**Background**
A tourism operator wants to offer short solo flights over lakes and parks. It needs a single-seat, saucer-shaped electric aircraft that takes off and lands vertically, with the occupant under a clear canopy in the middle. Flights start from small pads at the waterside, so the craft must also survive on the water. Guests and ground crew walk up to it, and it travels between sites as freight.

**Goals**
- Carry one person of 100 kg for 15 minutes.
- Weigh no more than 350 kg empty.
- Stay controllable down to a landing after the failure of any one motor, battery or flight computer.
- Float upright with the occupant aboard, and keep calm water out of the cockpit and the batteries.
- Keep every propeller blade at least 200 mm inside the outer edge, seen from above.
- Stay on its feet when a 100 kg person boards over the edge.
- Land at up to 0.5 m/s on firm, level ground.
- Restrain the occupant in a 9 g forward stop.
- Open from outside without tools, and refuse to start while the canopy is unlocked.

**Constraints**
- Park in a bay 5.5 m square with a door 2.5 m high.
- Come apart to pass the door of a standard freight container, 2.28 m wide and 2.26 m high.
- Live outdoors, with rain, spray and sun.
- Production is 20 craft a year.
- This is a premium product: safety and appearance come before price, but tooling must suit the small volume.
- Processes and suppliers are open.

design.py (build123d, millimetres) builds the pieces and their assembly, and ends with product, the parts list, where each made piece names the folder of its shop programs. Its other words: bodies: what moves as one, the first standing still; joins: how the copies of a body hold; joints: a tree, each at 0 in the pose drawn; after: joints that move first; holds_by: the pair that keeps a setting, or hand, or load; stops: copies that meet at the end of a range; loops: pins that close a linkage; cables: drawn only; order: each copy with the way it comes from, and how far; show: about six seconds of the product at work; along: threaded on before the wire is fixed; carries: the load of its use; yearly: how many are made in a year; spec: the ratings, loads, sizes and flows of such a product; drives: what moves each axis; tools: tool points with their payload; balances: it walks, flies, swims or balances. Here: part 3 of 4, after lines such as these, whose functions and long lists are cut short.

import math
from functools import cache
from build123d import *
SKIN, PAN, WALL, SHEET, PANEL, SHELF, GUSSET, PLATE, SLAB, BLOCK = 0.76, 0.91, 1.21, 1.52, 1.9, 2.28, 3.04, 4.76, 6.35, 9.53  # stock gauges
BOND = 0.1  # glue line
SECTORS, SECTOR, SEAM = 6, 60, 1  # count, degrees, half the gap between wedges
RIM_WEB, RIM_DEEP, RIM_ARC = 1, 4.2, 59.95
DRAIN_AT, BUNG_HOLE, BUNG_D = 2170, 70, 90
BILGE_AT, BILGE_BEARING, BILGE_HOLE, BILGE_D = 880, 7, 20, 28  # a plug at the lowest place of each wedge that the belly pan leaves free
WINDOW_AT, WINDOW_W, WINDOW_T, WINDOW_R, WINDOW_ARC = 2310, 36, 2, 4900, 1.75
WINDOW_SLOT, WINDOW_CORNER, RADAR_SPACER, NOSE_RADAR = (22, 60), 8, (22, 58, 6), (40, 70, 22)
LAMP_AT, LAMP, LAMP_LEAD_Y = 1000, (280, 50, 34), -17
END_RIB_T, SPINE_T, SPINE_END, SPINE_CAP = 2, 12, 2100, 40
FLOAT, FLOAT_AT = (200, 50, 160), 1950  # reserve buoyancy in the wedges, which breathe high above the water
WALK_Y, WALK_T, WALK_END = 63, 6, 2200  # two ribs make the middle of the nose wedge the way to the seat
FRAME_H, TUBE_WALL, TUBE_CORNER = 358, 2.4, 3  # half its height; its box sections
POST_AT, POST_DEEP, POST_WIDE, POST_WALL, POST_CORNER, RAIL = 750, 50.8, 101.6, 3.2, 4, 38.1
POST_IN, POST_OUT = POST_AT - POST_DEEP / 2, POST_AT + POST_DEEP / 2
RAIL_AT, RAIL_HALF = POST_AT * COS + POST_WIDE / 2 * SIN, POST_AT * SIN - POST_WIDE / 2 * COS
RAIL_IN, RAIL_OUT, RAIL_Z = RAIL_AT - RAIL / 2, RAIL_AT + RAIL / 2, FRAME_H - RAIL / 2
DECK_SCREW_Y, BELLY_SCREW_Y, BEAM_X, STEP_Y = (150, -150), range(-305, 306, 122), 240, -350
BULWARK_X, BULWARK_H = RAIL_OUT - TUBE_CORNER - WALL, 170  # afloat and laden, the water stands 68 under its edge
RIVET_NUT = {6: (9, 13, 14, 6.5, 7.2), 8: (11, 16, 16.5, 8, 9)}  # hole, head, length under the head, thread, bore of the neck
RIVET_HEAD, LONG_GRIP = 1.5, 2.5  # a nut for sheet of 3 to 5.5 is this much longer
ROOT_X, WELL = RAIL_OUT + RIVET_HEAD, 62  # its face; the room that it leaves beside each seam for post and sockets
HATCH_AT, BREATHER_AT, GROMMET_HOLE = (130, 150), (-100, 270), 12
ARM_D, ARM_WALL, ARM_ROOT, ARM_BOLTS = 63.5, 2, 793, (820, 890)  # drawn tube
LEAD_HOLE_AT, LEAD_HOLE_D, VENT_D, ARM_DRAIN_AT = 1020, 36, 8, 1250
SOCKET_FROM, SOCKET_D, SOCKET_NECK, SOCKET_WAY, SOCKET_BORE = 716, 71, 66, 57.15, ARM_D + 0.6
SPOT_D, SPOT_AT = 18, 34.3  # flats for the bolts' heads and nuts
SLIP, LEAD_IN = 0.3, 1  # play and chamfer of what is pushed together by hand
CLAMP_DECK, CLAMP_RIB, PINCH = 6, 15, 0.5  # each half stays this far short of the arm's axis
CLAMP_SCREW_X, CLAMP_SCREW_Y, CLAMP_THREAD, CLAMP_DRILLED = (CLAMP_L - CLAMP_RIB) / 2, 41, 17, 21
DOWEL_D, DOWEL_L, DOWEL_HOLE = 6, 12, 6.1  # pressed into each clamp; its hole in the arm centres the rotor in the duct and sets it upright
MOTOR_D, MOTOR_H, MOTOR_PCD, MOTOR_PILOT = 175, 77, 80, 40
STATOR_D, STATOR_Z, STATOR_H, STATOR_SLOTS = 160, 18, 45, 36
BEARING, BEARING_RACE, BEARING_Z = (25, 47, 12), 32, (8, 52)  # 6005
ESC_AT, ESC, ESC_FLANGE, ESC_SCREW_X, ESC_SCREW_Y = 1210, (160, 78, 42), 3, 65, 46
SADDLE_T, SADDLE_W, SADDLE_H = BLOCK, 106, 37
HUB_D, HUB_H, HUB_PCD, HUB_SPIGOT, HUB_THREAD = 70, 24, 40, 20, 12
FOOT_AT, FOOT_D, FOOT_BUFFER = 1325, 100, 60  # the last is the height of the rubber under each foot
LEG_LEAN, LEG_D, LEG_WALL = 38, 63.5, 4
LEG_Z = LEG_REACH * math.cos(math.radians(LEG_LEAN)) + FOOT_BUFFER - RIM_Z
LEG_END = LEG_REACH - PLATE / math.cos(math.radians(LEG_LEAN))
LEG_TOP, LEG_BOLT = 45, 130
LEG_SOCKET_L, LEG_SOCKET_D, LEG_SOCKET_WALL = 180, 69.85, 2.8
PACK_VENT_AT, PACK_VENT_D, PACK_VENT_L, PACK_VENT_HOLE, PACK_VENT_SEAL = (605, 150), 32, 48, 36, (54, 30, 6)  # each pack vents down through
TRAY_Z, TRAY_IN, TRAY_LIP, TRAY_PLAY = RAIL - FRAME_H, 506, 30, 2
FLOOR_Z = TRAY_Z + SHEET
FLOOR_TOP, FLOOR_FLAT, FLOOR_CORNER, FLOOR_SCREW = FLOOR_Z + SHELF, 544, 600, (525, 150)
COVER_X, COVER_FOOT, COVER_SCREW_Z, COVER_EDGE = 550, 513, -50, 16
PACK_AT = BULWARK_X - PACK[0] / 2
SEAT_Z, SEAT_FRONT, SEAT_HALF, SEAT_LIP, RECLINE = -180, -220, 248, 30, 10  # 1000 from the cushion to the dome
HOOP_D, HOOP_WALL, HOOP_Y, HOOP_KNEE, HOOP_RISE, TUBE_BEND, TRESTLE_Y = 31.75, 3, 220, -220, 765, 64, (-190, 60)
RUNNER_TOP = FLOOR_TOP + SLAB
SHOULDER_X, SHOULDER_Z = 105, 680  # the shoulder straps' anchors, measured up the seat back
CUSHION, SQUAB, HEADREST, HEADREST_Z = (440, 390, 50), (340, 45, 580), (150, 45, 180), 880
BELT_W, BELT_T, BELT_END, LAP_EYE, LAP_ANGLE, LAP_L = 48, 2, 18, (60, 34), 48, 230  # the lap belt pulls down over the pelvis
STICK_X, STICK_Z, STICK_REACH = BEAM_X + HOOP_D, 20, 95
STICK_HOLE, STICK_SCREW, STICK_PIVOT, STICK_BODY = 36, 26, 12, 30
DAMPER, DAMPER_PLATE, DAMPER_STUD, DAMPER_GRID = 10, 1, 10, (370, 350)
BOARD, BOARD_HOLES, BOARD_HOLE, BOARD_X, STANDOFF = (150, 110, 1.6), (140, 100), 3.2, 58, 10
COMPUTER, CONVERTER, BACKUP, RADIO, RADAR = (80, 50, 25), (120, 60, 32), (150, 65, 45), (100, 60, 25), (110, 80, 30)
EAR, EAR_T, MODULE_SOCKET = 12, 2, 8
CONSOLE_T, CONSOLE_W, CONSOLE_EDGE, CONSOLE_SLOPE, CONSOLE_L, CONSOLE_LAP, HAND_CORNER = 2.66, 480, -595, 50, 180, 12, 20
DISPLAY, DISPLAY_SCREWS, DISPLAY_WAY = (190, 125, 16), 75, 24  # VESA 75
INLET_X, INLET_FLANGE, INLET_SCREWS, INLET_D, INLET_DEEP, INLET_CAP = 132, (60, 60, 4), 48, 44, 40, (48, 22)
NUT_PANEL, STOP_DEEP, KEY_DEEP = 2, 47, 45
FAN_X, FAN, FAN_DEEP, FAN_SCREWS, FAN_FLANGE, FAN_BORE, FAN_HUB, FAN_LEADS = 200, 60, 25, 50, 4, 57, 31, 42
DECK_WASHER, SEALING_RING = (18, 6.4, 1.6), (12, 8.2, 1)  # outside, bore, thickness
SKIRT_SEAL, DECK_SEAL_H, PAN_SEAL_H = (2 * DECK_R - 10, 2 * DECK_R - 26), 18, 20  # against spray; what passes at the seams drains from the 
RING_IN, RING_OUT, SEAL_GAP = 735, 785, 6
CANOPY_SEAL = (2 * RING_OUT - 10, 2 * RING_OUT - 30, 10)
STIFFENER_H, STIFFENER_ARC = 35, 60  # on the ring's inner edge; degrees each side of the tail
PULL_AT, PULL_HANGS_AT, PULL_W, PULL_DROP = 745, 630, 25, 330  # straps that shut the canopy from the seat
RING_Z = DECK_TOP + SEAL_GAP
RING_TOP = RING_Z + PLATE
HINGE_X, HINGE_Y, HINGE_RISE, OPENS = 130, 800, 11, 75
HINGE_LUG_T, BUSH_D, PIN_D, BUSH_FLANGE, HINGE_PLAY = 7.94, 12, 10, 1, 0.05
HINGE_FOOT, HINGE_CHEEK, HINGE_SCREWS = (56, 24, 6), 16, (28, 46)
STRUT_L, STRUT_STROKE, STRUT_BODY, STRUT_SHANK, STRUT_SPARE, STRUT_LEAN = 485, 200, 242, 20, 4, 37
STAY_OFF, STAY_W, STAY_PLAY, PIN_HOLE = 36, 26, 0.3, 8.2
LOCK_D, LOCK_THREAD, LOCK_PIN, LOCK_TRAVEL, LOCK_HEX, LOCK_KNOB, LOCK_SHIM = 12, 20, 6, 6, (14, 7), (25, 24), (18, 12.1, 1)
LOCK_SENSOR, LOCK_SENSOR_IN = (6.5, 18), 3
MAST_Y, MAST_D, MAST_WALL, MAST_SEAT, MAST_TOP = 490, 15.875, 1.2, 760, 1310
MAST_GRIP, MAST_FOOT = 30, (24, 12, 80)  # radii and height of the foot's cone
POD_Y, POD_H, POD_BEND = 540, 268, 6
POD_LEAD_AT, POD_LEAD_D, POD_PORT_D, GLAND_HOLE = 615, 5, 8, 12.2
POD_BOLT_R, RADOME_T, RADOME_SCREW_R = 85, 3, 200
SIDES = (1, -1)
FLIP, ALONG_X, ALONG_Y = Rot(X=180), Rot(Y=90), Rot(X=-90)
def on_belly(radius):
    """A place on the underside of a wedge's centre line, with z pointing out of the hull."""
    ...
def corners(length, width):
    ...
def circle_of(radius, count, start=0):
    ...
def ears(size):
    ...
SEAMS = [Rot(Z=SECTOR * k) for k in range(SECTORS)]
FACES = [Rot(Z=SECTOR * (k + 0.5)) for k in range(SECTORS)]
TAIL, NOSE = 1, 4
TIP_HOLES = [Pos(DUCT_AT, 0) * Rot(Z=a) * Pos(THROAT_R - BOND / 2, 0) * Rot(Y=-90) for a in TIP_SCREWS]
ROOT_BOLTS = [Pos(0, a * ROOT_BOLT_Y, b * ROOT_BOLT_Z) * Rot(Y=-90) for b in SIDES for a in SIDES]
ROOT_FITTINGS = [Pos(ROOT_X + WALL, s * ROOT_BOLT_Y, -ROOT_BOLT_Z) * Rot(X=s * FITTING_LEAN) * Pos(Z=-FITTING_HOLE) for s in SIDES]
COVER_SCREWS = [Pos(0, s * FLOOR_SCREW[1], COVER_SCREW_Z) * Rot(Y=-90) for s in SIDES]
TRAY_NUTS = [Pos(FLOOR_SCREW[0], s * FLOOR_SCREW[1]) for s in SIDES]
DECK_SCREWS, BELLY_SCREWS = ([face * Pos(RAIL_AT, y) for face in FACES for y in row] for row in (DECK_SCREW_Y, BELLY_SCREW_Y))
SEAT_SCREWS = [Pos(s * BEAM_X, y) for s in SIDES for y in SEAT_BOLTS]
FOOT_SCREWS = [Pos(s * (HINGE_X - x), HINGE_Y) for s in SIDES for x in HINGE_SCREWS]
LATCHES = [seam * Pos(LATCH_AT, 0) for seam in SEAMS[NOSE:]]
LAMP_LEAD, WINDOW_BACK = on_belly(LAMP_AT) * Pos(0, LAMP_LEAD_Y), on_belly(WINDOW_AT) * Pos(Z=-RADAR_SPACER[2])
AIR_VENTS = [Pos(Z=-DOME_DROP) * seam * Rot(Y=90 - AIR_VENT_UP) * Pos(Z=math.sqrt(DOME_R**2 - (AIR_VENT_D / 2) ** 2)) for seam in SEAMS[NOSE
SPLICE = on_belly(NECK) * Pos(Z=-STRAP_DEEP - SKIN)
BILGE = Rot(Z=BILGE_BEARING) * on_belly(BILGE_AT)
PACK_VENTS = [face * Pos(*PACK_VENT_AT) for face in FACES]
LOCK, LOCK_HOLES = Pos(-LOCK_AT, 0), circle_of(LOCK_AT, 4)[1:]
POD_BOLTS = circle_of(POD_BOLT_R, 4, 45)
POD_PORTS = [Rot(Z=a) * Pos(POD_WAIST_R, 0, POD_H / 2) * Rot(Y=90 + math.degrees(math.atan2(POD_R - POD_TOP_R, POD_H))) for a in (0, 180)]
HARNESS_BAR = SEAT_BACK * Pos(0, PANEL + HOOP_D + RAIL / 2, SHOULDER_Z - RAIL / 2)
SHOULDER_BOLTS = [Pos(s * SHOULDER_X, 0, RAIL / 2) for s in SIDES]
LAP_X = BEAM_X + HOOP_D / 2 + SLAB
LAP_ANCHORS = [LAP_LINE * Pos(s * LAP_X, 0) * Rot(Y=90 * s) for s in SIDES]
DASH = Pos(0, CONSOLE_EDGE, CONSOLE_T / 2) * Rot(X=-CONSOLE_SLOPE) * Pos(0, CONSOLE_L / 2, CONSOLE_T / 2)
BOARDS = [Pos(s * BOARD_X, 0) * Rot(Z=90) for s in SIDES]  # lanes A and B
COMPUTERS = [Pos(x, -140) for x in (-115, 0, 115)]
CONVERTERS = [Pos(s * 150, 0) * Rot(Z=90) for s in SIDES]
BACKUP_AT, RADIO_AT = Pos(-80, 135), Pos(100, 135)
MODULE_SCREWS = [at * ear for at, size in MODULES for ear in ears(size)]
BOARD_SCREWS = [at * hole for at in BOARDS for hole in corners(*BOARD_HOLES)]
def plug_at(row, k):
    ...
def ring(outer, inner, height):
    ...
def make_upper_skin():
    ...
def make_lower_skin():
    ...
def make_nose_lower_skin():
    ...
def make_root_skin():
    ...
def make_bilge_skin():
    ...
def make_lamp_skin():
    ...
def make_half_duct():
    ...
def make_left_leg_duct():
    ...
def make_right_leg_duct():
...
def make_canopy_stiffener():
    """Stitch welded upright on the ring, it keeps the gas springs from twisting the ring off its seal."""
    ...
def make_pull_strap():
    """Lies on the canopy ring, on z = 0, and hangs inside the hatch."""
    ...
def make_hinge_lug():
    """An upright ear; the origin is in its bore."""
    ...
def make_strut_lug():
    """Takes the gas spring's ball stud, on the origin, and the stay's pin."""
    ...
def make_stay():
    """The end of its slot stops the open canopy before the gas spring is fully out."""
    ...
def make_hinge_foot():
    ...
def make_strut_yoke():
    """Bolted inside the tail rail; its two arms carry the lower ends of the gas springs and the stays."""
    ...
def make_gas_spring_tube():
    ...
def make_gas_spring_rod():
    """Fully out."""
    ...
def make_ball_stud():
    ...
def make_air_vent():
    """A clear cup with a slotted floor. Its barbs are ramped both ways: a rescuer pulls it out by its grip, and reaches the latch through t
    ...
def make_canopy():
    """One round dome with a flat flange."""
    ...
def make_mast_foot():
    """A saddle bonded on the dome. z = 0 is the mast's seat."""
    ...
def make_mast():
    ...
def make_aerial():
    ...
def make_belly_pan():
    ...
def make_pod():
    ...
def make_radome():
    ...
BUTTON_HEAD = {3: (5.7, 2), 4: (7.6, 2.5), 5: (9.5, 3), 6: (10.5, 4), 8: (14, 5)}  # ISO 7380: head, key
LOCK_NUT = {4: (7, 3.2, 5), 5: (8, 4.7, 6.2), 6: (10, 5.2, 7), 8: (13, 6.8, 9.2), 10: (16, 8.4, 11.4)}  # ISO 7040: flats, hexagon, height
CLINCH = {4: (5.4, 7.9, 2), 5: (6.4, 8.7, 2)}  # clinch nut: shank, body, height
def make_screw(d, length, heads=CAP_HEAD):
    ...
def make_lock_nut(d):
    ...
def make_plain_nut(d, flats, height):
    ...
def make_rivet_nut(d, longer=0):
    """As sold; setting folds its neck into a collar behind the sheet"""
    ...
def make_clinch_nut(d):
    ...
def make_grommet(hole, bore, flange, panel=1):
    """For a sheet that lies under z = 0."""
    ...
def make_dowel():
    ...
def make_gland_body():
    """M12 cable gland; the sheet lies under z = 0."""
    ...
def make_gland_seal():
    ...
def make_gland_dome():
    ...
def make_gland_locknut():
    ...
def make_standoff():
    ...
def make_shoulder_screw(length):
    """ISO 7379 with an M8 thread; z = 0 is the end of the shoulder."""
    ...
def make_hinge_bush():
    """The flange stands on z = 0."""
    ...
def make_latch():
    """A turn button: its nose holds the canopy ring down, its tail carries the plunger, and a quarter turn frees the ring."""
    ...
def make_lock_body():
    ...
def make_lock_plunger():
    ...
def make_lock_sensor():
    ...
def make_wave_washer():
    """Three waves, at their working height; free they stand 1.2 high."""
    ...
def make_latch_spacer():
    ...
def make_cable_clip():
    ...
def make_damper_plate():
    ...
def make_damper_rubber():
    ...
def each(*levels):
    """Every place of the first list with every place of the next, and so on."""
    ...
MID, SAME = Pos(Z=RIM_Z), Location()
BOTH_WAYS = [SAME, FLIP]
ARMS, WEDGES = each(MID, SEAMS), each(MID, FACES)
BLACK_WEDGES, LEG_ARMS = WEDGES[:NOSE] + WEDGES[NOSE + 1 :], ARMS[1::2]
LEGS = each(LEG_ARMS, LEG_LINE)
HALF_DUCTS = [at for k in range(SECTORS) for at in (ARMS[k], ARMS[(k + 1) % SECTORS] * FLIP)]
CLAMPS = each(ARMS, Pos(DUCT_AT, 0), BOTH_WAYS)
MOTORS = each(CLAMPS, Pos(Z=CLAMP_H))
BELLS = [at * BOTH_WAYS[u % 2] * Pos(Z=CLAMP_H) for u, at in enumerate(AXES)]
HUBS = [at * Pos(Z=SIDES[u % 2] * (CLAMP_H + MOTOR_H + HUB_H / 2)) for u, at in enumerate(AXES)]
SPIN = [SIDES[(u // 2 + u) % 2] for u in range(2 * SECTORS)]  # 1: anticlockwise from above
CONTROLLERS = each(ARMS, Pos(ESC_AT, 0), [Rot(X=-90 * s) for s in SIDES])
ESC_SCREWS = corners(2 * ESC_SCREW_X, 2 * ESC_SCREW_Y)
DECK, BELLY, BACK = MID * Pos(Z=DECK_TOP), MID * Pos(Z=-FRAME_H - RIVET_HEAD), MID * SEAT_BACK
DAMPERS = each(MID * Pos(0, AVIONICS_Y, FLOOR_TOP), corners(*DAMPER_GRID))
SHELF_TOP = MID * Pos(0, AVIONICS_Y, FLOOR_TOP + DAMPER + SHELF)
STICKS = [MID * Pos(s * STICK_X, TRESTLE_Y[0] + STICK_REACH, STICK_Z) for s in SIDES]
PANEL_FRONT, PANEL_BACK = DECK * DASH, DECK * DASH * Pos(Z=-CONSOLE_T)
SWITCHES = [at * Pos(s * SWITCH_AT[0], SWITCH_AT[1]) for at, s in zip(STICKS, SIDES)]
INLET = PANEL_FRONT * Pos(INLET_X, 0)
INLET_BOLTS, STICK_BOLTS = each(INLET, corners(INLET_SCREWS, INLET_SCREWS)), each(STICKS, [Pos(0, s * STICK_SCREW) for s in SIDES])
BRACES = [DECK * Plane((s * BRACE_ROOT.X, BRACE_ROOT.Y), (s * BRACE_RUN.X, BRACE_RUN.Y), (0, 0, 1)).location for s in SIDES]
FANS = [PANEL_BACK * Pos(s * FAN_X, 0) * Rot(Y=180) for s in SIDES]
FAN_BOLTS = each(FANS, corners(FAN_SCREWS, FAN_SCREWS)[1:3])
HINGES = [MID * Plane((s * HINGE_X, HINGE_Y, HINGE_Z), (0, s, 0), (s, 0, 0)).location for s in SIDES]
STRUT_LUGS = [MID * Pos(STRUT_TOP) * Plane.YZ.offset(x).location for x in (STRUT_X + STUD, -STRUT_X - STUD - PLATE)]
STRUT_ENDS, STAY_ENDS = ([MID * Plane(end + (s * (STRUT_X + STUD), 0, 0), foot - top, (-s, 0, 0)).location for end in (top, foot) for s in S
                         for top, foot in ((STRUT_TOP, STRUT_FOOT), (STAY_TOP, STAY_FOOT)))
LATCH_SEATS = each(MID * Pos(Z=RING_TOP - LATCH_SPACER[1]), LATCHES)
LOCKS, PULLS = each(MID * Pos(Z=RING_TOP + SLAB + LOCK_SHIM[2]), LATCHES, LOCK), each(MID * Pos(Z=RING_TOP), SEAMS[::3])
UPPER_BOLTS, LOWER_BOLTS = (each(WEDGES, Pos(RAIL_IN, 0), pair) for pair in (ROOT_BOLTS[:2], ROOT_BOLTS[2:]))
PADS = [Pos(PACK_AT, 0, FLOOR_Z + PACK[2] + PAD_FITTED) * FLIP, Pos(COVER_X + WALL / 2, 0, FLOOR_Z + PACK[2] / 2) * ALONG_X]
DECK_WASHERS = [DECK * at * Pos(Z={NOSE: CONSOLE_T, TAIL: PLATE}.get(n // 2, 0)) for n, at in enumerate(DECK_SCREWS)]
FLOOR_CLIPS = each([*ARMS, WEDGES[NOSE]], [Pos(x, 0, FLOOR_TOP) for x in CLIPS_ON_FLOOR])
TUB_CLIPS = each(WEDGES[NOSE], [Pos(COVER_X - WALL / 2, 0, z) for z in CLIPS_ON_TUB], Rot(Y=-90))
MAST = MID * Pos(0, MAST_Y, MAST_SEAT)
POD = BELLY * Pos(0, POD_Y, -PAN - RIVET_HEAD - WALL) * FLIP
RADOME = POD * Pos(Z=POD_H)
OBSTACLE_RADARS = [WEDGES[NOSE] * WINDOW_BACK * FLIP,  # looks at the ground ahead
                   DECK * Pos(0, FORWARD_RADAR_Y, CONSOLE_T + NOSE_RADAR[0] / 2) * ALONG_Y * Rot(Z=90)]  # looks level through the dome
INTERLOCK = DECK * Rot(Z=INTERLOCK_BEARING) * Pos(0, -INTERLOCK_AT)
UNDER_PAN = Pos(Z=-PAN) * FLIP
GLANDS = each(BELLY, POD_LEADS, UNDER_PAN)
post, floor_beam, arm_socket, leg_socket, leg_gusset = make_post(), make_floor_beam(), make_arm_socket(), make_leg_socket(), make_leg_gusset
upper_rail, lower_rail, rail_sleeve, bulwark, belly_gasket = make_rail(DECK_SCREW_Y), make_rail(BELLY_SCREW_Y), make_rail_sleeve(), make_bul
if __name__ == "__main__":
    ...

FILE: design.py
    leg, foot, arm, arm_grommet, tip_plate, motor_clamp = make_leg(), make_foot(), make_arm(), make_arm_grommet(), make_tip_plate(), make_motor_clamp()
    motor_base, motor_stator, motor_bell, motor_magnets = make_motor_base(), make_motor_stator(), make_motor_bell(), make_motor_magnets()
    outer_ring, inner_ring, shaft_nut = ring(BEARING[1], BEARING_RACE + 0.04, BEARING[2]), ring(BEARING_RACE, BEARING[0], BEARING[2]), ring(BEARING_RACE - 1, BEARING[0], 5)
    hub_plate, controller, saddle, propeller_cw = make_hub_plate(), make_controller(), make_saddle(), make_propeller_cw()
    right_leg_duct, rim_strip, root_wall, end_rib, spine_rib, buoyancy_block = make_right_leg_duct(), make_rim_strip(), make_root_wall(), make_end_rib(), make_spine_rib(), make_buoyancy_block()
    splice_strap, root_cleat, walkway_rib, bung, bilge_plug = make_splice_strap(), make_root_cleat(), make_walkway_rib(), make_bung(BUNG_HOLE, BUNG_D), make_bung(BILGE_HOLE, BILGE_D)
    breather_grommet, pod_grommet, vent_seal = make_grommet(GROMMET_HOLE, 8, 2, 1.5), make_grommet(POD_PORT_D, POD_LEAD_D, 1.8), ring(*PACK_VENT_SEAL)
    arm_seal, dowel, obstacle_radar, roll_bar_brace, switch_guard = make_arm_seal(), make_dowel(), make_sensor(NOSE_RADAR), make_roll_bar_brace(), make_switch_guard()
    lock_body, lock_plunger, lock_shim, lock_sensor, pull_strap = make_lock_body(), make_lock_plunger(), ring(*LOCK_SHIM), make_lock_sensor(), make_pull_strap()
    gland_body, gland_seal, gland_dome, gland_nut = make_gland_body(), make_gland_seal(), make_gland_dome(), make_gland_locknut()
    pack_tray, battery_pack, pack_cover, pack_pad = make_pack_tray(), make_battery_pack(), make_pack_cover(), make_pack_pad()
    seat_runner, seat_trestle, harness_tab, seat_boss = make_seat_runner(), make_seat_trestle(), make_harness_tab(), make_seat_boss()
    stick_post, stick_plate, stick_base, stick_grip = make_stick_post(), make_stick_plate(), make_stick_base(), make_stick_grip()
    computer, converter, damper_plate, damper_rubber, standoff = make_module(COMPUTER), make_module(CONVERTER), make_damper_plate(), make_damper_rubber(), make_standoff()
    fan_frame, fan_impeller, fan_leads, hatch_trim, air_vent = make_fan_frame(), make_fan_impeller(), make_fan_leads(), make_hatch_trim(), make_air_vent()
    deck_half, canopy_ring, hinge_lug, strut_lug, hinge_foot, hinge_bush = make_deck_half(), make_canopy_ring(), make_hinge_lug(), make_strut_lug(), make_hinge_foot(), make_hinge_bush()
    spring_tube, spring_rod, ball_stud, stay, stay_nut = make_gas_spring_tube(), make_gas_spring_rod(), make_ball_stud(), make_stay(), make_plain_nut(8, 13, 6.8)
    latch, latch_spacer, latch_plate, deck_washer, sealing_ring = make_latch(), make_latch_spacer(), make_latch_plate(), ring(*DECK_WASHER), ring(*SEALING_RING)
    wave_washer, short_pin, latch_pin = make_wave_washer(), make_shoulder_screw(10), make_shoulder_screw(20)
    cap = {size: make_screw(*size) for size in ((5, 90), (6, 16), (6, 40), (6, 55), (8, 60), (8, 65), (8, 80), (10, 90))}
    button = {size: make_screw(*size, BUTTON_HEAD) for size in ((3, 6), (4, 8), (4, 12), (4, 14), (5, 8), (6, 20), (6, 25), (8, 20), (8, 25), (8, 55))}
    nut, rivet_nut, clinch_nut = {d: make_lock_nut(d) for d in LOCK_NUT}, {d: make_rivet_nut(d) for d in RIVET_NUT}, {d: make_clinch_nut(d) for d in CLINCH}
    cable_clip, distribution_board = make_cable_clip(), make_distribution_board()
    root_fitting, long_rivet_nut, flux_ring, foot_buffer = make_root_fitting(), make_rivet_nut(8, LONG_GRIP), make_motor_flux_ring(), ring(FOOT_D, VENT_D, FOOT_BUFFER)
    arm_bolts, leg_side = [Pos(x, 0) for x in ARM_BOLTS], LEG_SOCKET_D / 2 + GUSSET
    sealed, shoulder_bolts = Pos(Z=SEALING_RING[2]), each(MID * HARNESS_BAR, SHOULDER_BOLTS)

    assembly = Compound(children=[
        *[at * post for at in each(ARMS, Pos(POST_AT, 0))],  # Post
        *[at * upper_rail for at in each(WEDGES, Pos(RAIL_AT, 0, RAIL_Z))],  # Upper rail
        *[at * lower_rail for at in each(WEDGES, FLIP * Pos(RAIL_AT, 0, RAIL_Z))],  # Lower rail
        *[at * FLIP * rail_sleeve for at in each(WEDGES, Pos(RAIL_IN, 0), ROOT_BOLTS)],  # Rail sleeve
        *[at * bulwark for at in each(WEDGES, Pos(BULWARK_X, 0, TRAY_Z) * Plane.YZ.location)],  # Bulwark
        *[at * Pos(Z=-BLOCK) * latch_plate for at in LATCH_SEATS],  # Latch plate
        *[at * rivet_nut[6] for at in each(MID * Pos(Z=FRAME_H), DECK_SCREWS)],  # Deck rivet nut
        *[at * rivet_nut[6] for at in each(MID * Pos(Z=-FRAME_H), BELLY_SCREWS, FLIP)],  # Belly rivet nut
        *[MID * Pos(s * BEAM_X, 0, FLOOR_Z - RAIL / 2) * floor_beam for s in SIDES],  # Floor beam
        MID * Pos(0, STEP_Y, FLOOR_Z - RAIL / 2) * ALONG_X * make_step_beam(),  # Step beam-1
        *[at * seat_boss for at in each(MID * Pos(Z=FLOOR_TOP), SEAT_SCREWS)],  # Seat boss
        *[at * arm_socket for at in each(ARMS, Pos(POST_OUT, 0) * ALONG_X)],  # Arm socket
        *[at * leg_socket for at in LEGS],  # Leg socket
        *[at * leg_gusset for at in each(LEG_ARMS, [Pos(POST_OUT, y, LEG_Z) for y in (leg_side, GUSSET - leg_side)], Rot(X=90))],  # Leg gusset
        MID * Pos(Z=FRAME_H - SLAB) * make_outrigger(),  # Outrigger-1
        *[at * pack_tray for at in each(WEDGES, Pos(Z=TRAY_Z))],  # Pack tray
        *[at * clinch_nut[5] for at in each(WEDGES, TRAY_NUTS, Pos(Z=TRAY_Z) * FLIP)],  # Tray nut
        LEGS[0] * leg,  # Rear leg-1
        LEGS[1] * leg,  # Right leg-1
        LEGS[2] * leg,  # Left leg-1
        *[at * foot for at in each(LEGS, Pos(LEG_END, 0) * Rot(Y=LEG_LEAN - 90) * Pos(Z=-PLATE))],  # Foot
        *[at * foot_buffer for at in each(LEGS, Pos(LEG_END, 0) * Rot(Y=LEG_LEAN - 90) * Pos(Z=-PLATE - FOOT_BUFFER))],  # Foot buffer

        *[at * cap[10, 90] for at in each(LEGS, Pos(LEG_BOLT, leg_side) * ALONG_Y)],  # Leg bolt
        *[at * nut[10] for at in each(LEGS, FLIP * Pos(LEG_BOLT, leg_side) * ALONG_Y)],  # Leg nut
        *[at * arm for at in ARMS],  # Arm
        *[at * tip_plate for at in CLAMPS[::2]],  # Tip plate
        *[at * arm_grommet for at in each(ARMS, BOTH_WAYS, Pos(LEAD_HOLE_AT, 0) * ALONG_Y)],  # Arm grommet
        *[at * arm_seal for at in each(ARMS, Pos(SOCKET_FROM + LEAD_IN, 0) * ALONG_X)],  # Arm seal
        *[at * cap[8, 80] for at in each(ARMS, arm_bolts, Pos(Z=SPOT_AT))],  # Arm bolt
        *[at * nut[8] for at in each(ARMS, arm_bolts, FLIP * Pos(Z=SPOT_AT))],  # Arm nut
        *[at * motor_clamp for at in CLAMPS],  # Motor clamp
        *[at * dowel for at in each(MOTORS, Pos(CLAMP_SCREW_X, 0, -DOWEL_L))],  # Clamp dowel
        *[at * cap[6, 55] for at in each(MOTORS, [Pos(s * CLAMP_SCREW_X, CLAMP_SCREW_Y) for s in SIDES])],  # Clamp screw
        *[at * cap[6, 16] for at in each(MOTORS, circle_of(MOTOR_PCD / 2, 4, 45), Pos(Z=-CLAMP_DECK) * FLIP)],  # Motor screw
        *[at * motor_base for at in MOTORS],  # Motor base
        *[at * motor_stator for at in MOTORS],  # Motor stator
        *[at * outer_ring for at in each(MOTORS, [Pos(Z=z) for z in BEARING_Z])],  # Motor bearing outer ring
        *[at * inner_ring for at in each(BELLS, [Pos(Z=z) for z in BEARING_Z])],  # Motor bearing inner ring
        *[at * motor_bell for at in BELLS],  # Motor bell
        *[at * flux_ring for at in each(BELLS, Pos(Z=STATOR_Z))],  # Motor flux ring
        *[at * motor_magnets for at in BELLS],  # Motor rotor magnets
        *[at * shaft_nut for at in each(BELLS, Pos(Z=BEARING_Z[0] - 5))],  # Motor shaft nut
        *[at * make_propeller_ccw() for at, spin in zip(HUBS, SPIN) if spin > 0],  # Propeller CCW
        *[at * propeller_cw for at, spin in zip(HUBS, SPIN) if spin < 0],  # Propeller CW
        *[at * hub_plate for at in each(BELLS, Pos(Z=MOTOR_H + HUB_H))],  # Hub plate
        *[at * cap[6, 40] for at in each(BELLS, Pos(Z=MOTOR_H + HUB_H + PLATE), circle_of(HUB_PCD / 2, 4, 45))],  # Hub screw
        *[at * controller for at in each(CONTROLLERS, Pos(Z=SADDLE_H))],  # Speed controller
        *[at * saddle for at in each(CONTROLLERS, [Plane.YZ.offset(s * ESC_SCREW_X - SADDLE_T / 2).location for s in SIDES])],  # Saddle
        *[at * cap[5, 90] for at in each(CONTROLLERS[::2], Pos(Z=SADDLE_H + ESC_FLANGE), ESC_SCREWS)],  # Saddle screw
        *[at * nut[5] for at in each(CONTROLLERS[1::2], Pos(Z=SADDLE_H + ESC_FLANGE), ESC_SCREWS)],  # Saddle nut
        *[at * make_upper_skin() for at in BLACK_WEDGES],  # Upper skin
        *[at * FLIP * make_lower_skin() for at in BLACK_WEDGES],  # Lower skin
        *[at * make_root_skin() for at in BLACK_WEDGES],  # Root skin
        *[at * FLIP * make_bilge_skin() for at in BLACK_WEDGES],  # Bilge skin
        WEDGES[NOSE] * make_upper_skin(),  # Nose upper skin-1
        WEDGES[NOSE] * FLIP * make_nose_lower_skin(),  # Nose lower skin-1
        WEDGES[NOSE] * make_root_skin(),  # Nose root skin-1
        WEDGES[NOSE] * FLIP * make_lamp_skin(),  # Lamp skin-1
        *[at * make_half_duct() for n, at in enumerate(HALF_DUCTS) if n % 4 in (0, 3)],  # Half duct
        *[at * right_leg_duct for at in HALF_DUCTS[1::4]],  # Right leg duct
        *[at * make_left_leg_duct() for at in HALF_DUCTS[2::4]],  # Left leg duct
        *[at * rim_strip for at in each(WEDGES, Rot(Z=-RIM_ARC / 2))],  # Rim strip
        *[at * root_wall for at in WEDGES],  # Root wall
        *[at * root_cleat for at in each(WEDGES, BOTH_WAYS, Plane.YZ.offset(ROOT_X + WALL).location)],  # Root cleat
        *[at * root_fitting for at in each(WEDGES, BOTH_WAYS[::-1], ROOT_FITTINGS)],  # Root fitting
        *[at * end_rib for at in HALF_DUCTS],  # End rib
        *[at * spine_rib for at in each(WEDGES, Pos(0, SPINE_T / 2) * Rot(X=90))],  # Spine rib
        *[at * walkway_rib for at in each(WEDGES[NOSE], BOTH_WAYS, Pos(0, WALK_Y) * Rot(X=90))],  # Walkway rib
        *[at * splice_strap for at in each(WEDGES, BOTH_WAYS, SPLICE)],  # Splice strap
        *[at * buoyancy_block for at in each(WEDGES, BOTH_WAYS, Pos(FLOAT_AT, (SPINE_T + FLOAT[1]) / 2))],  # Buoyancy block
        *[at * bung for at in each(WEDGES, on_belly(DRAIN_AT))],  # Drain bung
        *[at * bilge_plug for at in (*each(WEDGES, BILGE), BELLY * UNDER_PAN)],  # Bilge plug
        *[at * bung for at in each(WEDGES, Pos(ROOT_X, *HATCH_AT) * Rot(Y=-90))],  # Hatch bung
        *[at * breather_grommet for at in each(WEDGES, Pos(ROOT_X, *BREATHER_AT) * Rot(Y=-90))],  # Breather grommet
        WEDGES[NOSE] * on_belly(WINDOW_AT) * Rot(Y=-90) * Pos(BOND - WINDOW_R, 0) * make_sensor_window(),  # Sensor window-1
        WEDGES[NOSE] * WINDOW_BACK * make_radar_spacer(),  # Radar spacer-1
        *[at * obstacle_radar for at in OBSTACLE_RADARS],  # Obstacle radar
        WEDGES[NOSE] * on_belly(LAMP_AT) * make_belly_lamp(),  # Belly lamp-1
        *[at * rivet_nut[6] for at in each(HALF_DUCTS, TIP_HOLES)],  # Duct rivet nut
        *[at * button[6, 20] for at in each(HALF_DUCTS, TIP_HOLES, Pos(Z=RIVET_HEAD + GUSSET + 0.02))],  # Tip screw
        *[at * rivet_nut[8] for at in each(WEDGES, Pos(ROOT_X, 0), COVER_SCREWS)],  # Root rivet nut
        *[at * long_rivet_nut for at in each(WEDGES, BOTH_WAYS[::-1], Pos(ROOT_X, 0), ROOT_BOLTS[2:])],  # Fitting rivet nut
        *[at * cap[8, 60] for n, at in enumerate(UPPER_BOLTS) if n // 2 != TAIL],  # Upper root bolt
        *[at * Pos(Z=PLATE) * cap[8, 65] for n, at in enumerate(UPPER_BOLTS) if n // 2 == TAIL],  # Yoke bolt
        *[at * sealed * cap[8, 60] for at in LOWER_BOLTS],  # Lower root bolt
        *[at * sealing_ring for at in LOWER_BOLTS],  # Root sealing ring
        *[at * battery_pack for at in each(WEDGES, Pos(PACK_AT, 0, FLOOR_Z))],  # Battery pack
        *[at * pack_cover for at in WEDGES],  # Pack cover
        *[at * pack_pad for at in each(WEDGES, PADS)],  # Pack pad
        *[at * button[8, 20] for at in each(WEDGES, Pos(RAIL_OUT - WALL, 0), COVER_SCREWS)],  # Cover screw
        *[at * button[5, 8] for at in each(WEDGES, Pos(Z=FLOOR_TOP + WALL), TRAY_NUTS)],  # Floor screw
        MID * Pos(Z=FLOOR_Z) * make_floor(),  # Floor-1
        *[at * cable_clip for at in FLOOR_CLIPS + TUB_CLIPS],  # Cable clip
        *[at * button[8, 25] for at in each(MID * Pos(Z=RUNNER_TOP), SEAT_SCREWS)],  # Seat screw
        *[MID * Pos(s * BEAM_X, 0, FLOOR_TOP) * seat_runner for s in SIDES],  # Seat runner
        MID * Pos(0, HOOP_Y, RUNNER_TOP) * make_roll_bar(),  # Roll bar-1
        *[at * roll_bar_brace for at in BRACES],  # Roll bar brace
        MID * HARNESS_BAR * make_harness_bar(),  # Harness bar-1
        *[MID * Pos(0, y, RUNNER_TOP) * seat_trestle for y in TRESTLE_Y],  # Seat trestle
        MID * make_seat_shell(),  # Seat shell-1
        MID * Pos(0, SEAT_FRONT + CUSHION[1] / 2, SEAT_Z + CUSHION[2] / 2) * make_cushion(CUSHION),  # Seat cushion-1
        BACK * Pos(0, -SQUAB[1] / 2, SHOULDER_Z - SQUAB[2] / 2) * make_cushion(SQUAB),  # Back cushion-1
        BACK * Pos(0, -HEADREST[1] / 2, HEADREST_Z) * make_cushion(HEADREST),  # Headrest-1
        MID * make_harness(),  # Harness-1
        *[at * button[8, 20] for at in each(MID, LAP_ANCHORS, Pos(Z=BELT_T))],  # Harness screw
        *[at * Pos(Z=BELT_T) * button[8, 55] for at in shoulder_bolts],  # Harness bar screw
        *[MID * Pos(x, HOOP_Y, RUNNER_TOP) * Plane.YZ.location * harness_tab for x in (LAP_X - SLAB, -LAP_X)],  # Harness tab
        *[at * FLIP * nut[8] for at in each(MID, LAP_ANCHORS, Pos(Z=-SLAB)) + each(shoulder_bolts, Pos(Z=-RAIL))],  # Harness nut
        *[at * Pos(0, -STICK_REACH, -PLATE) * FLIP * stick_post for at in STICKS],  # Stick post
        *[at * stick_plate for at in (STICKS[0] * Pos(Z=-PLATE), STICKS[1] * Rot(Y=180))],  # Stick plate
        *[at * switch_guard for at in SWITCHES],  # Switch guard
        *[at * stick_base for at in STICKS],  # Stick base
        *[at * Pos(Z=STICK_PIVOT) * stick_grip for at in STICKS],  # Stick grip
        *[at * Pos(Z=EAR_T) * button[4, 14] for at in STICK_BOLTS],  # Stick screw
        *[at * Pos(Z=-PLATE) * FLIP * nut[4] for at in STICK_BOLTS],  # Stick nut
        *[at * damper_plate for at in DAMPERS],  # Damper lower plate
        *[at * damper_rubber for at in DAMPERS],  # Damper rubber
        *[at * Pos(Z=DAMPER) * FLIP * damper_plate for at in DAMPERS],  # Damper upper plate
        *[at * side * nut[4] for side in (Pos(Z=-SHELF) * FLIP, Pos(Z=DAMPER + SHELF)) for at in DAMPERS],  # Damper nut
        SHELF_TOP * Pos(Z=-SHELF) * make_avionics_tray(),  # Avionics tray-1
        *[SHELF_TOP * at * computer for at in COMPUTERS],  # Flight computer
        *[SHELF_TOP * at * converter for at in CONVERTERS],  # Converter
        SHELF_TOP * BACKUP_AT * make_module(BACKUP),  # Backup battery-1
        SHELF_TOP * RADIO_AT * make_module(RADIO),  # Radio-1
        *[at * button[4, 8] for at in each(SHELF_TOP * Pos(Z=EAR_T), MODULE_SCREWS)],  # Module screw
        *[at * clinch_nut[4] for at in each(SHELF_TOP * Pos(Z=-SHELF), MODULE_SCREWS, FLIP)],  # Module nut
        *[at * distribution_board for at in each(SHELF_TOP * Pos(Z=STANDOFF), BOARDS)],  # Distribution board
        *[at * standoff for at in each(SHELF_TOP, BOARD_SCREWS)],  # Standoff
        *[at * button[3, 6] for at in each(SHELF_TOP, [Pos(Z=STANDOFF + BOARD[2]), Pos(Z=-SHELF) * FLIP], BOARD_SCREWS)],  # Board screw
        DECK * make_console(),  # Console-1
        PANEL_FRONT * make_display(),  # Display-1
        *[at * button[4, 8] for at in each(PANEL_BACK * FLIP, corners(DISPLAY_SCREWS, DISPLAY_SCREWS))],  # Display screw
        INLET * make_charge_inlet(),  # Charge inlet-1
        *[at * Pos(Z=INLET_FLANGE[2]) * button[4, 14] for at in INLET_BOLTS],  # Inlet screw
        *[at * Pos(Z=-CONSOLE_T) * FLIP * nut[4] for at in INLET_BOLTS],  # Inlet nut
        SWITCHES[0] * make_stop_body(),  # Emergency stop body-1
        SWITCHES[0] * make_stop_head(),  # Emergency stop head-1
        SWITCHES[0] * Pos(Z=NUT_PANEL - PLATE) * make_ring_nut(29, 6, 14.5, 1.45),  # Emergency stop nut-1
        SWITCHES[0] * make_stop_contacts(),  # Emergency stop contacts-1
        SWITCHES[1] * make_key_body(),  # Key switch body-1
        SWITCHES[1] * Rot(Z=45) * make_key(),  # Key switch lock-1
        SWITCHES[1] * Pos(Z=NUT_PANEL - PLATE) * make_ring_nut(28.6, 5, 14.6, 1.2),  # Key switch nut-1
        SWITCHES[1] * make_key_contacts(),  # Key switch contacts-1
        *[at * fan_frame for at in FANS],  # Cabin fan frame
        *[at * fan_impeller for at in FANS],  # Cabin fan impeller
        *[at * fan_leads for at in FANS],  # Cabin fan leads
        *[at * Pos(Z=-CONSOLE_T) * FLIP * button[4, 14] for at in FAN_BOLTS],  # Fan screw
        *[at * Pos(Z=FAN_FLANGE) * nut[4] for at in FAN_BOLTS],  # Fan nut
        *[at * deck_half for at in (DECK * Pos(Z=-SHEET), DECK * Rot(Y=180))],  # Deck half
        *[at * deck_washer for at in DECK_WASHERS],  # Deck washer
        *[at * Pos(Z=DECK_WASHER[2]) * button[6, 20] for n, at in enumerate(DECK_WASHERS) if n // 2 != TAIL],  # Deck screw
        *[at * Pos(Z=DECK_WASHER[2]) * button[6, 25] for n, at in enumerate(DECK_WASHERS) if n // 2 == TAIL],  # Brace screw
        *[at * hatch_trim for at in each(DECK * Pos(Z=-SHEET / 2), SEAMS[::3])],  # Hatch trim
        DECK * Pos(Z=-SHEET) * FLIP * ring(*SKIRT_SEAL, DECK_SEAL_H),  # Deck seal-1
        BELLY * ring(*SKIRT_SEAL, PAN_SEAL_H),  # Pan seal-1
        DECK * ring(*CANOPY_SEAL),  # Canopy seal-1
        INTERLOCK * make_sensor((28, 10, SEAL_GAP - 1)),  # Canopy sensor-1
        *[at * latch_spacer for at in LATCH_SEATS],  # Latch spacer
        *[at * latch for at in each(MID * Pos(Z=RING_TOP), LATCHES)],  # Latch
        *[at * wave_washer for at in each(MID * Pos(Z=RING_TOP + SLAB), LATCHES)],  # Latch washer
        *[at * latch_pin for at in LATCH_SEATS],  # Latch pin
        *[at * FLIP * lock_shim for at in LOCKS],  # Latch lock shim
        *[at * lock_body for at in LOCKS],  # Latch lock body
        *[at * lock_plunger for at in LOCKS],  # Latch lock plunger
        *[at * lock_sensor for at in each(LATCH_SEATS, LOCK * Pos(Z=LOCK_SENSOR_IN - BLOCK))],  # Latch sensor
        *[DECK * Pos(s * HINGE_X, HINGE_Y) * Rot(Z=90 + 90 * s) * hinge_foot for s in SIDES],  # Hinge foot
        *[at * cap[6, 16] for at in each(DECK * Pos(Z=HINGE_FOOT[2]), FOOT_SCREWS)],  # Hinge screw
        *[at * short_pin for at in HINGES],  # Hinge pin
        *[at * Pos(Z=BUSH_FLANGE + HINGE_PLAY) * FLIP * hinge_bush for at in HINGES],  # Hinge bush
        *[at * Pos(Z=BUSH_FLANGE + HINGE_PLAY) * hinge_lug for at in HINGES],  # Hinge lug
        *[at * strut_lug for at in STRUT_LUGS],  # Strut lug
        MID * make_strut_yoke(),  # Strut yoke-1
        *[at * spring_tube for at in STRUT_ENDS[:2]],  # Gas spring tube
        *[at * Pos(-STRUT_L, 0) * spring_rod for at in STRUT_ENDS[2:]],  # Gas spring rod
        *[at * ball_stud for at in STRUT_ENDS[:2]],  # Gas spring tube stud
        *[at * ball_stud for at in STRUT_ENDS[2:]],  # Gas spring rod stud
        *[at * Pos(Z=-PLATE) * FLIP * nut[6] for at in STRUT_ENDS],  # Stud nut
        *[at * Pos(Z=STAY_PLAY) * stay for at in STAY_ENDS[:2]],  # Stay
        *[at * short_pin for at in STAY_ENDS],  # Stay pin
        *[at * Pos(Z=-PLATE) * FLIP * stay_nut for at in STAY_ENDS],  # Stay nut
        *[at * canopy_ring for at in (MID * Pos(Z=RING_Z), MID * Pos(Z=RING_TOP) * Rot(Y=180))],  # Canopy ring
        WEDGES[TAIL] * Pos(Z=RING_TOP + STIFFENER_H / 2) * make_canopy_stiffener(),  # Canopy stiffener-1
        *[at * pull_strap for at in PULLS],  # Pull strap
        *[at * button[4, 12] for at in each(PULLS, Pos(PULL_AT, 0, BELT_T))],  # Pull strap screw
        *[at * nut[4] for at in each(PULLS, Pos(PULL_AT, 0, -PLATE) * FLIP)],  # Pull strap nut
        MID * Pos(Z=RING_TOP) * make_canopy(),  # Canopy-1
        *[at * air_vent for at in each(MID * Pos(Z=RING_TOP), AIR_VENTS)],  # Air vent
        MAST * make_mast_foot(),  # Mast foot-1
        MAST * make_mast(),  # Mast-1
        MAST * Pos(Z=MAST_TOP - MAST_SEAT - MAST_GRIP) * make_aerial(),  # Aerial-1
        BELLY * make_belly_pan(),  # Belly pan-1
        *[at * belly_gasket for at in each(BELLY, FACES)],  # Belly gasket
        *[at * button[6, 20] for at in each(BELLY, BELLY_SCREWS, UNDER_PAN)],  # Belly screw
        *[at * vent_seal for at in each(BELLY, PACK_VENTS)],  # Pack vent seal
        *[at * gland_body for at in GLANDS],  # Gland body
        *[at * gland_seal for at in GLANDS],  # Gland seal
        *[at * gland_dome for at in GLANDS],  # Gland dome nut
        *[at * Pos(Z=NUT_PANEL - PAN) * gland_nut for at in GLANDS],  # Gland locknut
        POD * make_pod(),  # Pod-1
        *[at * pod_grommet for at in each(POD, POD_PORTS, Pos(Z=WALL))],  # Pod grommet
        *[at * rivet_nut[6] for at in each(BELLY * Pos(0, POD_Y), UNDER_PAN, POD_BOLTS)],  # Pod rivet nut
        *[at * button[6, 20] for at in each(POD, POD_BOLTS)],  # Pod screw
        RADOME * make_radome(),  # Radome-1
        RADOME * FLIP * make_module(RADAR),  # Height radar-1
        *[at * button[4, 12] for at in each(RADOME * Pos(Z=RADOME_T), circle_of(RADOME_SCREW_R, 6))],  # Radome screw
        *[at * nut[4] for at in each(RADOME * FLIP * Pos(Z=WALL), circle_of(RADOME_SCREW_R, 6))],  # Radome nut
        *[at * button[4, 12] for at in each(RADOME * Pos(Z=RADOME_T), ears(RADAR))],  # Radar screw
        *[at * nut[4] for at in each(RADOME * FLIP * Pos(Z=EAR_T), ears(RADAR))],  # Radar nut
    ])


# ---------------------------------------------------------------- joins and order of assembly

ABOVE, BELOW, OUTSIDE, INSIDE = (0, 0, 1), (0, 0, -1), (1, 0, 0), (-1, 0, 0)


def one(piece, index=0):
    return f"{piece}-{index + 1}"


def some(piece, count, batch=0):
    return [one(piece, batch * count + n) for n in range(count)]


def unit(name, index, *parts):
    return [one(f"{name} {part}", index) for part in parts]


def point(place, *at):
    return [round(v, 3) for v in (place * Pos(*at or (0, 0, 0))).position]


def heading(place, way=ABOVE):
    return [round(v, 6) for v in ((place * Pos(*way)).position - place.position).normalized()]


def put(copies, way=ABOVE, travel=60, place=SAME):
    return {"put": [copies] if isinstance(copies, str) else copies, "from": heading(place, way), "travel": travel}


def steer(copies, place, *moves):
    return {"put": put(copies)["put"], "path": [[round(v, 3) for v in (place * Pos(*move)).position - place.position] for move in moves]}


LEG_NAMES = ("Rear leg", "Right leg", "Left leg")
CLIP_COPIES = some("Cable clip", len(FLOOR_CLIPS + TUB_CLIPS))


def wedge_shell(k):
    """The upper and lower skin, the two root skins and the two half ducts of a wedge."""
    n = k - (k > NOSE)
    skins = ["Nose upper skin-1", "Nose lower skin-1", "Nose root skin-1", "Lamp skin-1"] if k == NOSE else [one("Upper skin", n), one("Lower skin", n), one("Root skin", n), one("Bilge skin", n)]
    return skins, [one("Left leg duct", k // 2), one("Half duct", k)] if k % 2 else [one("Half duct", k), one("Right leg duct", k // 2)]


def propeller(u):
    return one("Propeller CCW" if SPIN[u] > 0 else "Propeller CW", u // 2)


def motor_rotor(u):
    return [one("Motor bell", u), one("Motor flux ring", u), one("Motor rotor magnets", u), one("Motor shaft nut", u), *some("Motor bearing inner ring", 2, u)]


def sector_joins(k):
    """Welds are TIG, and tight up to the bulwarks' edge. The wedges are bonded with epoxy; the fillets that seal their edges are not drawn"""
    skins, ducts = wedge_shell(k)
    wall, spine, rails = one("Root wall", k), one("Spine rib", k), (one("Upper rail", k), one("Lower rail", k))
    return [
        *[[copy, one("Post", n % SECTORS), "weld"] for copy in (*rails, one("Bulwark", k)) for n in (k, k + 1)],
        *[[sleeve, rails[n // 2], "weld"] for n, sleeve in enumerate(some("Rail sleeve", 4, k))], [one("Bulwark", k), rails[1], "weld"],
        [one("Arm socket", k), one("Post", k), "weld"], [one("Tip plate", k), one("Arm", k), "weld"], [one("Pack tray", k), rails[1], "weld"],
        *[[copy, one("Pack tray", k), "press"] for copy in some("Tray nut", 2, k)],
        *[[copy, one("Arm", k), "clamp"] for copy in some("Motor clamp", 2, k) + some("Saddle", 4, k)],
        *[[copy, one("Arm", k), "glue"] for copy in some("Arm grommet", 2, k)], [one("Arm seal", k), one("Arm socket", k), "press"],
        *[[dowel, clamp, "press"] for dowel, clamp in zip(some("Clamp dowel", 2, k), some("Motor clamp", 2, k))],
        *[[cleat, copy, "glue"] for cleat, skin in zip(some("Root cleat", 2, k), skins[2:]) for copy in (wall, skin)],
        *[[fitting, copy, "glue"] for n, fitting in enumerate(some("Root fitting", 4, k)) for copy in (wall, skins[2 + n // 2])],
        *[[copy, duct, "glue"] for copy in (*skins, wall) for duct in ducts],
        *[[skin, one("Rim strip", k), "glue"] for skin in skins[:2]],
        *[[skin, one("Splice strap", 2 * k + 1 - n % 2), "glue"] for n, skin in enumerate(skins)],
        *[[spine, copy, "glue"] for copy in (*skins, wall, *some("Buoyancy block", 2, k))],
        *[[rib, duct, "glue"] for rib, duct in zip(some("End rib", 2, k), ducts)],
        *[[copy, duct, "crimp"] for n, duct in enumerate(ducts) for copy in some("Duct rivet nut", 2, 2 * k + n)],
        *[[copy, wall, "crimp"] for copy in some("Root rivet nut", 2, k)],
        *[[nut, copy, "crimp"] for nut, fitting in zip(some("Fitting rivet nut", 4, k), some("Root fitting", 4, k)) for copy in (wall, fitting)],
        *[[pad, one("Pack cover", k), "glue"] for pad in some("Pack pad", 2, k)],
    ]


def leg_joins(n):
    socket, post = one("Leg socket", n), one("Post", 2 * n + 1)
    return [[socket, post, "weld"], [one("Foot", n), one(LEG_NAMES[n]), "weld"], [one("Foot buffer", n), one("Foot", n), "glue"], *[[gusset, other, "weld"] for gusset in some("Leg gusset", 2, n) for other in (socket, post)]]


def frame_steps():
    steps = [put(some("Post", SECTORS))]
    steps += [put(one("Arm socket", k), OUTSIDE, 100, at) for k, at in enumerate(ARMS)]
    for k, at in enumerate(WEDGES):
        steps += [put([one("Upper rail", k), one("Lower rail", k)], OUTSIDE, 150, at), put(some("Rail sleeve", 4, k), OUTSIDE, 60, at)]
    for n, at in enumerate(LEG_ARMS):
        steps += [put(one("Leg socket", n), OUTSIDE, 200, at), put(some("Leg gusset", 2, n), OUTSIDE, 200, at)]
    steps += [put(some("Floor beam", 2), BELOW), put("Step beam-1", BELOW), put(["Outrigger-1", *some("Latch plate", 2), *some("Seat boss", 4)])]
    for k, at in enumerate(WEDGES):
        steps += [{"group": f"tray {k + 1}", "steps": [put(one("Pack tray", k)), put(some("Tray nut", 2, k), BELOW)]}, steer(f"@tray {k + 1}", at, (0, 0, 20), (500, 0, 0))]
        steps += [put(one("Bulwark", k), OUTSIDE, 150, at)]
    steps += [put(some("Deck rivet nut", len(DECK_SCREWS))), put(some("Belly rivet nut", len(BELLY_SCREWS)), BELOW)]
    for n, at in enumerate(LEGS):
        steps += [{"group": f"leg {n + 1}", "steps": [put(one(LEG_NAMES[n])), put(one("Foot", n), BELOW), put(one("Foot buffer", n), BELOW)]}, put(f"@leg {n + 1}", OUTSIDE, 200, at)]
        steps += [put(one("Leg bolt", n), (0, 1, 0), 120, at), put(one("Leg nut", n), (0, -1, 0), 30, at)]
    return steps

def arm_steps(k):
    at = ARMS[k]
    steps = [put(one("Arm", k)), put(one("Tip plate", k), OUTSIDE, 60, at)]
    pair = (2 * k, 2 * k + 1)
    for u in pair:
        motor = [one("Motor base", u), one("Motor stator", u), *some("Motor bearing outer ring", 2, u), *motor_rotor(u)]
        mount = [put(one("Motor clamp", u)), *[put(copies, place=MOTORS[u]) for copies in (one("Clamp dowel", u), motor)], put(some("Motor screw", 4, u), BELOW, 60, MOTORS[u])]
        steps += [{"group": f"motor {u + 1}", "steps": mount}, put(f"@motor {u + 1}", place=MOTORS[u])]
        steps += [put(copies, place=CONTROLLERS[u]) for copies in (one("Arm grommet", u), some("Saddle", 2, u), one("Speed controller", u))]
    steps += [put(some("Clamp screw", 2, u), ABOVE, 140, MOTORS[u]) for u in pair]
    steps += [put(some(piece, 4, k), ABOVE, 150, CONTROLLERS[u]) for piece, u in zip(("Saddle screw", "Saddle nut"), pair)]
    fixing = [put(some("Arm bolt", 2, k), ABOVE, 120), put(some("Arm nut", 2, k), BELOW, 25), steer(one("Arm seal", k), at, (-100, 0, 0), (0, 0, 450))]
    return [{"group": f"arm {k + 1}", "steps": steps}, put(f"@arm {k + 1}", OUTSIDE, 200, at), *fixing]


def wedge_steps(k):
    at, (skins, ducts) = WEDGES[k], wedge_shell(k)
    steps = [put(skins[1]), put(one("Rim strip", k)), put(skins[3], BELOW), put(ducts, ABOVE, 400), put(one("Root wall", k), INSIDE, 300, at)]
    ribs = [one("Spine rib", k), *some("Walkway rib", 2) * (k == NOSE)]
    steps += [put(copies, ABOVE, 750) for copies in ([one("Splice strap", 2 * k), one("Root cleat", 2 * k + 1)], ribs, [one("Splice strap", 2 * k + 1), one("Root cleat", 2 * k)])]
    steps += [put(some("Root fitting", 2, n), ABOVE, 750) for n in (2 * k + 1, 2 * k)]
    steps += [put(some("Buoyancy block", 2, k), ABOVE, 550), *[put(one("End rib", n), (0, -1, 0), 60, HALF_DUCTS[n]) for n in (2 * k, 2 * k + 1)]]
    if k == NOSE:
        steps += [put("Sensor window-1", BELOW), put("Radar spacer-1", ABOVE, 200), put("Obstacle radar-1", ABOVE, 200), put("Belly lamp-1", BELOW)]
    steps += [put(one("Drain bung", k), place=at * on_belly(DRAIN_AT)), put(one("Bilge plug", k), place=at * BILGE), put(skins[0]), put(skins[2])]
    steps += [put([*some("Root rivet nut", 2, k), *some("Fitting rivet nut", 4, k), one("Hatch bung", k), one("Breather grommet", k)], INSIDE, 60, at)]
    holes = list(enumerate(each(HALF_DUCTS[2 * k : 2 * k + 2], TIP_HOLES), 4 * k))
    steps += [put(one("Duct rivet nut", n), place=hole) for n, hole in holes]
    bolts = some("Lower root bolt", 2, k) + some("Upper root bolt", 2, k - (k > TAIL)) * (k != TAIL)
    fixing = [put(some("Root sealing ring", 2, k), INSIDE, 70, at), put(bolts, INSIDE, 70, at), *[put(one("Tip screw", n), ABOVE, 30, hole) for n, hole in holes]]
    return [{"group": f"wedge {k + 1}", "steps": steps}, put(f"@wedge {k + 1}", OUTSIDE, 1500, at), *fixing]


def floor_steps():
    avionics = [put("Avionics tray-1"), put(some("Module nut", len(MODULE_SCREWS)), BELOW)]
    avionics += [put([*some("Flight computer", 3), *some("Converter", 2), "Backup battery-1", "Radio-1", *some("Standoff", len(BOARD_SCREWS))]), put(some("Module screw", len(MODULE_SCREWS)))]
    avionics += [put(some("Board screw", len(BOARD_SCREWS), 1), BELOW), put(some("Distribution board", 2)), put(some("Board screw", len(BOARD_SCREWS)))]
    steps = [put("Floor-1", ABOVE, 750), *[put(unit("Damper", n, "lower plate", "rubber", "upper plate")) for n in range(4)]]
    return [*steps, put(some("Damper nut", 4), BELOW), {"group": "avionics", "steps": avionics}, put("@avionics", ABOVE, 750), put(some("Damper nut", 4, 1))]


def pack_steps():
    steps = [steer(one("Battery pack", k), at, (0, 0, PACK_VENT_L + 10), (-120, 0, 0), (0, 0, 750)) for k, at in enumerate(WEDGES)]
    for k, at in enumerate(WEDGES):
        steps += [{"group": f"cover {k + 1}", "steps": [put(one("Pack cover", k)), put(some("Pack pad", 2, k), BELOW, 300)]}]
        steps += [steer(f"@cover {k + 1}", at, (-4, 0, 0), (0, 0, 300), (-260, 0, 0), (0, 0, 450)), steer(some("Cover screw", 2, k), at, (-100, 0, 0), (0, 0, 500))]
    tail = WEDGES[TAIL]
    steps += [put(CLIP_COPIES, ABOVE, 750)]
    return [*steps, put(some("Floor screw", 2 * SECTORS), ABOVE, 750), *[steer(copies, tail, (-70, 0, 0), (0, 0, 300)) for copies in ("Strut yoke-1", some("Yoke bolt", 2))]]


def seat_steps():
    steps = [put(some("Seat runner", 2)), put(["Roll bar-1", *some("Seat trestle", 2)]), put("Seat shell-1", (0, -1, 1), 300), put("Harness bar-1", (0, 1, 0), 100, BACK)]
    steps += [step for n, s in enumerate(SIDES) for step in (put(one("Harness tab", n), (s, 0, 0)), put(one("Roll bar brace", n), OUTSIDE, 100, BRACES[n]))]
    steps += [put(some(piece, 2)) for piece in ("Stick post", "Stick plate", "Switch guard")]
    steps += [put("Seat cushion-1"), put(["Back cushion-1", "Headrest-1"], (0, -1, 0), 100, BACK), put("Harness-1", ABOVE, 1100, BACK)]
    steps += [put(some("Harness bar screw", 2), ABOVE, 70, BACK), steer(some("Harness nut", 2, 1), BACK, (0, 0, -25), (0, 400, 0))]
    for n, s in enumerate(SIDES):
        steps += [put(one("Harness screw", n), (s, 0, 0)), steer(one("Harness nut", n), SAME, (-20 * s, 0, 0), (0, 450, 0)), put([one("Stick base", n), one("Stick grip", n)])]
    for name, part in (("Emergency stop", "head"), ("Key switch", "lock")):
        steps += [put(unit(name, 0, "body", part), ABOVE, 80), *[put(copy, BELOW, 30) for copy in unit(name, 0, "nut", "contacts")]]
    return [*steps, put(some("Stick screw", 4)), *[steer(some("Stick nut", 2, n), SAME, (0, 0, -60), (150 * s, 0, 0)) for n, s in enumerate(SIDES)]]


def cockpit_steps():
    console = [put("Console-1"), put("Obstacle radar-2"), put(["Display-1", "Charge inlet-1"], place=DASH), put(some("Inlet screw", 4), place=DASH)]
    console += [put(some("Display screw", 4) + some("Inlet nut", 4), BELOW, 50, DASH), *[put(unit("Cabin fan", n, "frame", "impeller", "leads"), BELOW, 60, DASH) for n in (0, 1)]]
    console += [put(some("Fan screw", 4), place=DASH), *[steer(one("Fan nut", n), at, (0, 0, 9), (0, -25 * SIDES[n % 2], 0), (0, 0, 200)) for n, at in enumerate(FAN_BOLTS)]]
    return [
        put("Deck seal-1", ABOVE, 450), put("Deck half-1", ABOVE, 400), put("Deck half-2", ABOVE, 400),
        *[steer(one("Latch sensor", n), at, (0, 0, -20), (-100, 0, 0), (0, 0, 200)) for n, at in enumerate(LATCH_SEATS)],
        {"group": "seat", "steps": seat_steps()}, put("@seat", ABOVE, 750), *[steer(some("Seat screw", 2, n), SAME, (0, 0, 100), (150 * s, 0, 0), (0, 0, 1100)) for n, s in enumerate(SIDES)],
        {"group": "console", "steps": console}, put("@console", ABOVE, 200), put(some("Deck washer", len(DECK_SCREWS))), put(some("Deck screw", len(DECK_SCREWS) - 2) + some("Brace screw", 2)),
        *[steer(one("Hatch trim", n), seam, (-30, 0, 0), (0, 0, 500)) for n, seam in enumerate(SEAMS[::3])],
        put(["Canopy seal-1", "Canopy sensor-1", *some("Hinge foot", 2), *some("Latch spacer", 2)]), put(some("Hinge screw", 4)),
    ]


def canopy_steps():
    """Gas springs and stays are really fitted with the ring raised, so that the springs are at full length"""
    canopy = [put("Canopy ring-1"), put("Canopy ring-2", INSIDE), put(some("Hinge lug", 2) + some("Strut lug", 2)), put("Canopy stiffener-1")]
    canopy += [*[put(one("Hinge bush", n), BELOW, 20, at) for n, at in enumerate(HINGES)]]
    canopy += [put(some("Pull strap", 2), ABOVE, PULL_DROP + 30), put(some("Pull strap screw", 2)), put(some("Pull strap nut", 2), BELOW)]
    steps = [{"group": "canopy ring", "steps": canopy}, put("@canopy ring", ABOVE, 400), *[put(one("Hinge pin", n), place=at) for n, at in enumerate(HINGES)]]
    for n, at in enumerate(STRUT_ENDS[:2]):
        spring = unit("Gas spring", n, "tube", "rod", "tube stud", "rod stud")
        steps += [steer(spring, SAME, (-14 * SIDES[n], 0, 0), (0, 0, 700)), put(some("Stud nut", 4)[n::2], BELOW, 15, at)]
        steps += [put(one("Stay", n), INSIDE, 900, STAY_ENDS[n]), put(some("Stay pin", 4)[n::2], ABOVE, 25, at), put(some("Stay nut", 4)[n::2], BELOW, 15, at)]
    steps += [put(some(piece, 2)) for piece in ("Latch", "Latch washer", "Latch pin", "Latch lock shim")]
    steps += [put(unit("Latch lock", n, "body", "plunger")) for n in (0, 1)]
    return [*steps, put("Canopy-1", ABOVE, 400), *[put(one("Air vent", n), place=at) for n, at in enumerate(AIR_VENTS)], put("Mast foot-1"), put("Mast-1"), put("Aerial-1")]


def belly_steps():
    belly = [put("Belly pan-1"), put(["Pan seal-1", *some("Pack vent seal", SECTORS)]), *[put(gasket) for gasket in some("Belly gasket", SECTORS)]]
    belly += [*[put(unit("Gland", n, "body", "seal", "dome nut"), BELOW) for n in (0, 1)], put(some("Gland locknut", 2))]
    belly += [put([*some("Pod rivet nut", 4), one("Bilge plug", SECTORS)], BELOW)]
    screws = [steer(some("Belly screw", len(BELLY_SCREW_Y), k), at, (0, 0, -25), (2000, 0, 0)) for k, at in enumerate(WEDGES)]
    pod = [put("Pod-1"), *[put(one("Pod grommet", n), place=POD * at) for n, at in enumerate(POD_PORTS)]]
    radar = [put("Radome-1"), put("Height radar-1"), put(some("Radar screw", 2), BELOW), put(some("Radar nut", 2))]
    return [
        {"group": "belly", "steps": belly}, put("@belly", BELOW, 200), *screws,
        {"group": "pod", "steps": pod}, put("@pod", BELOW), put(some("Pod screw", 4), BELOW, 300),
        {"group": "radar", "steps": radar}, put("@radar", BELOW), put(some("Radome screw", 6), BELOW),
        *[steer(one("Radome nut", n), RADOME * FLIP * seam, (0, 0, 9), (60, 0, 0), (0, 0, -60)) for n, seam in enumerate(SEAMS)],
    ]


def propeller_steps(u):
    fixing = [put(copies, ABOVE, 300, MOTORS[u]) for copies in (one("Hub plate", u), some("Hub screw", 4, u))]
    return [steer(propeller(u), CLAMPS[u], (0, 0, 300), (1500, 0, 0)), *fixing]




ON_FLOOR, TUB_X, RISER_X, ESC_PORT = FLOOR_TOP + 8, COVER_X - 6, 652, SADDLE_H + 17
PLUG_OF_ARM = (3, 4, 5, 2, 0, 1)
LANES = LANE_A, LANE_B = 0, 1


def way(place, *points, body="frame"):
    """Corners of a cable's way. Those with no body belong to a free loop."""
    return [(body, (place * Pos(*at)).position) for at in points]


def cable(d, colour, *ways, bend=3.6):
    """Straight from corner to corner, with bends of so many diameters' radius."""
    bodies, points = zip(*[corner for part in ways for corner in part])
    legs = [(b - a).normalized() for a, b in zip(points, points[1:])]
    stops = [(bodies[0], points[0], legs[0])]
    for body, at, come, go in zip(bodies[1:], points[1:], legs, legs[1:]):
        back = max(d, bend * d * math.tan(math.radians(come.get_angle(go) / 2)))
        stops += [(body, at - come * back, come), (body, at + go * back, go)]
    stops.append((bodies[-1], points[-1], legs[-1]))
    return {"d": d, "finish": f"{colour} rubber", "through": [[body, [round(v, 2) for v in at], [round(v, 4) for v in ahead]] for body, at, ahead in stops if body]}


def from_plug(lane, row, k, rise):
    return way(SHELF_TOP * BOARDS[lane] * Pos(*plug_at(row, k)), (0, 0, STANDOFF + BOARD[2]), (0, 0, rise))


def to_module(at, size, rise, aside=0):
    return way(SHELF_TOP * at, (aside, 0, rise), (aside, 0, size[2] + MODULE_SOCKET))
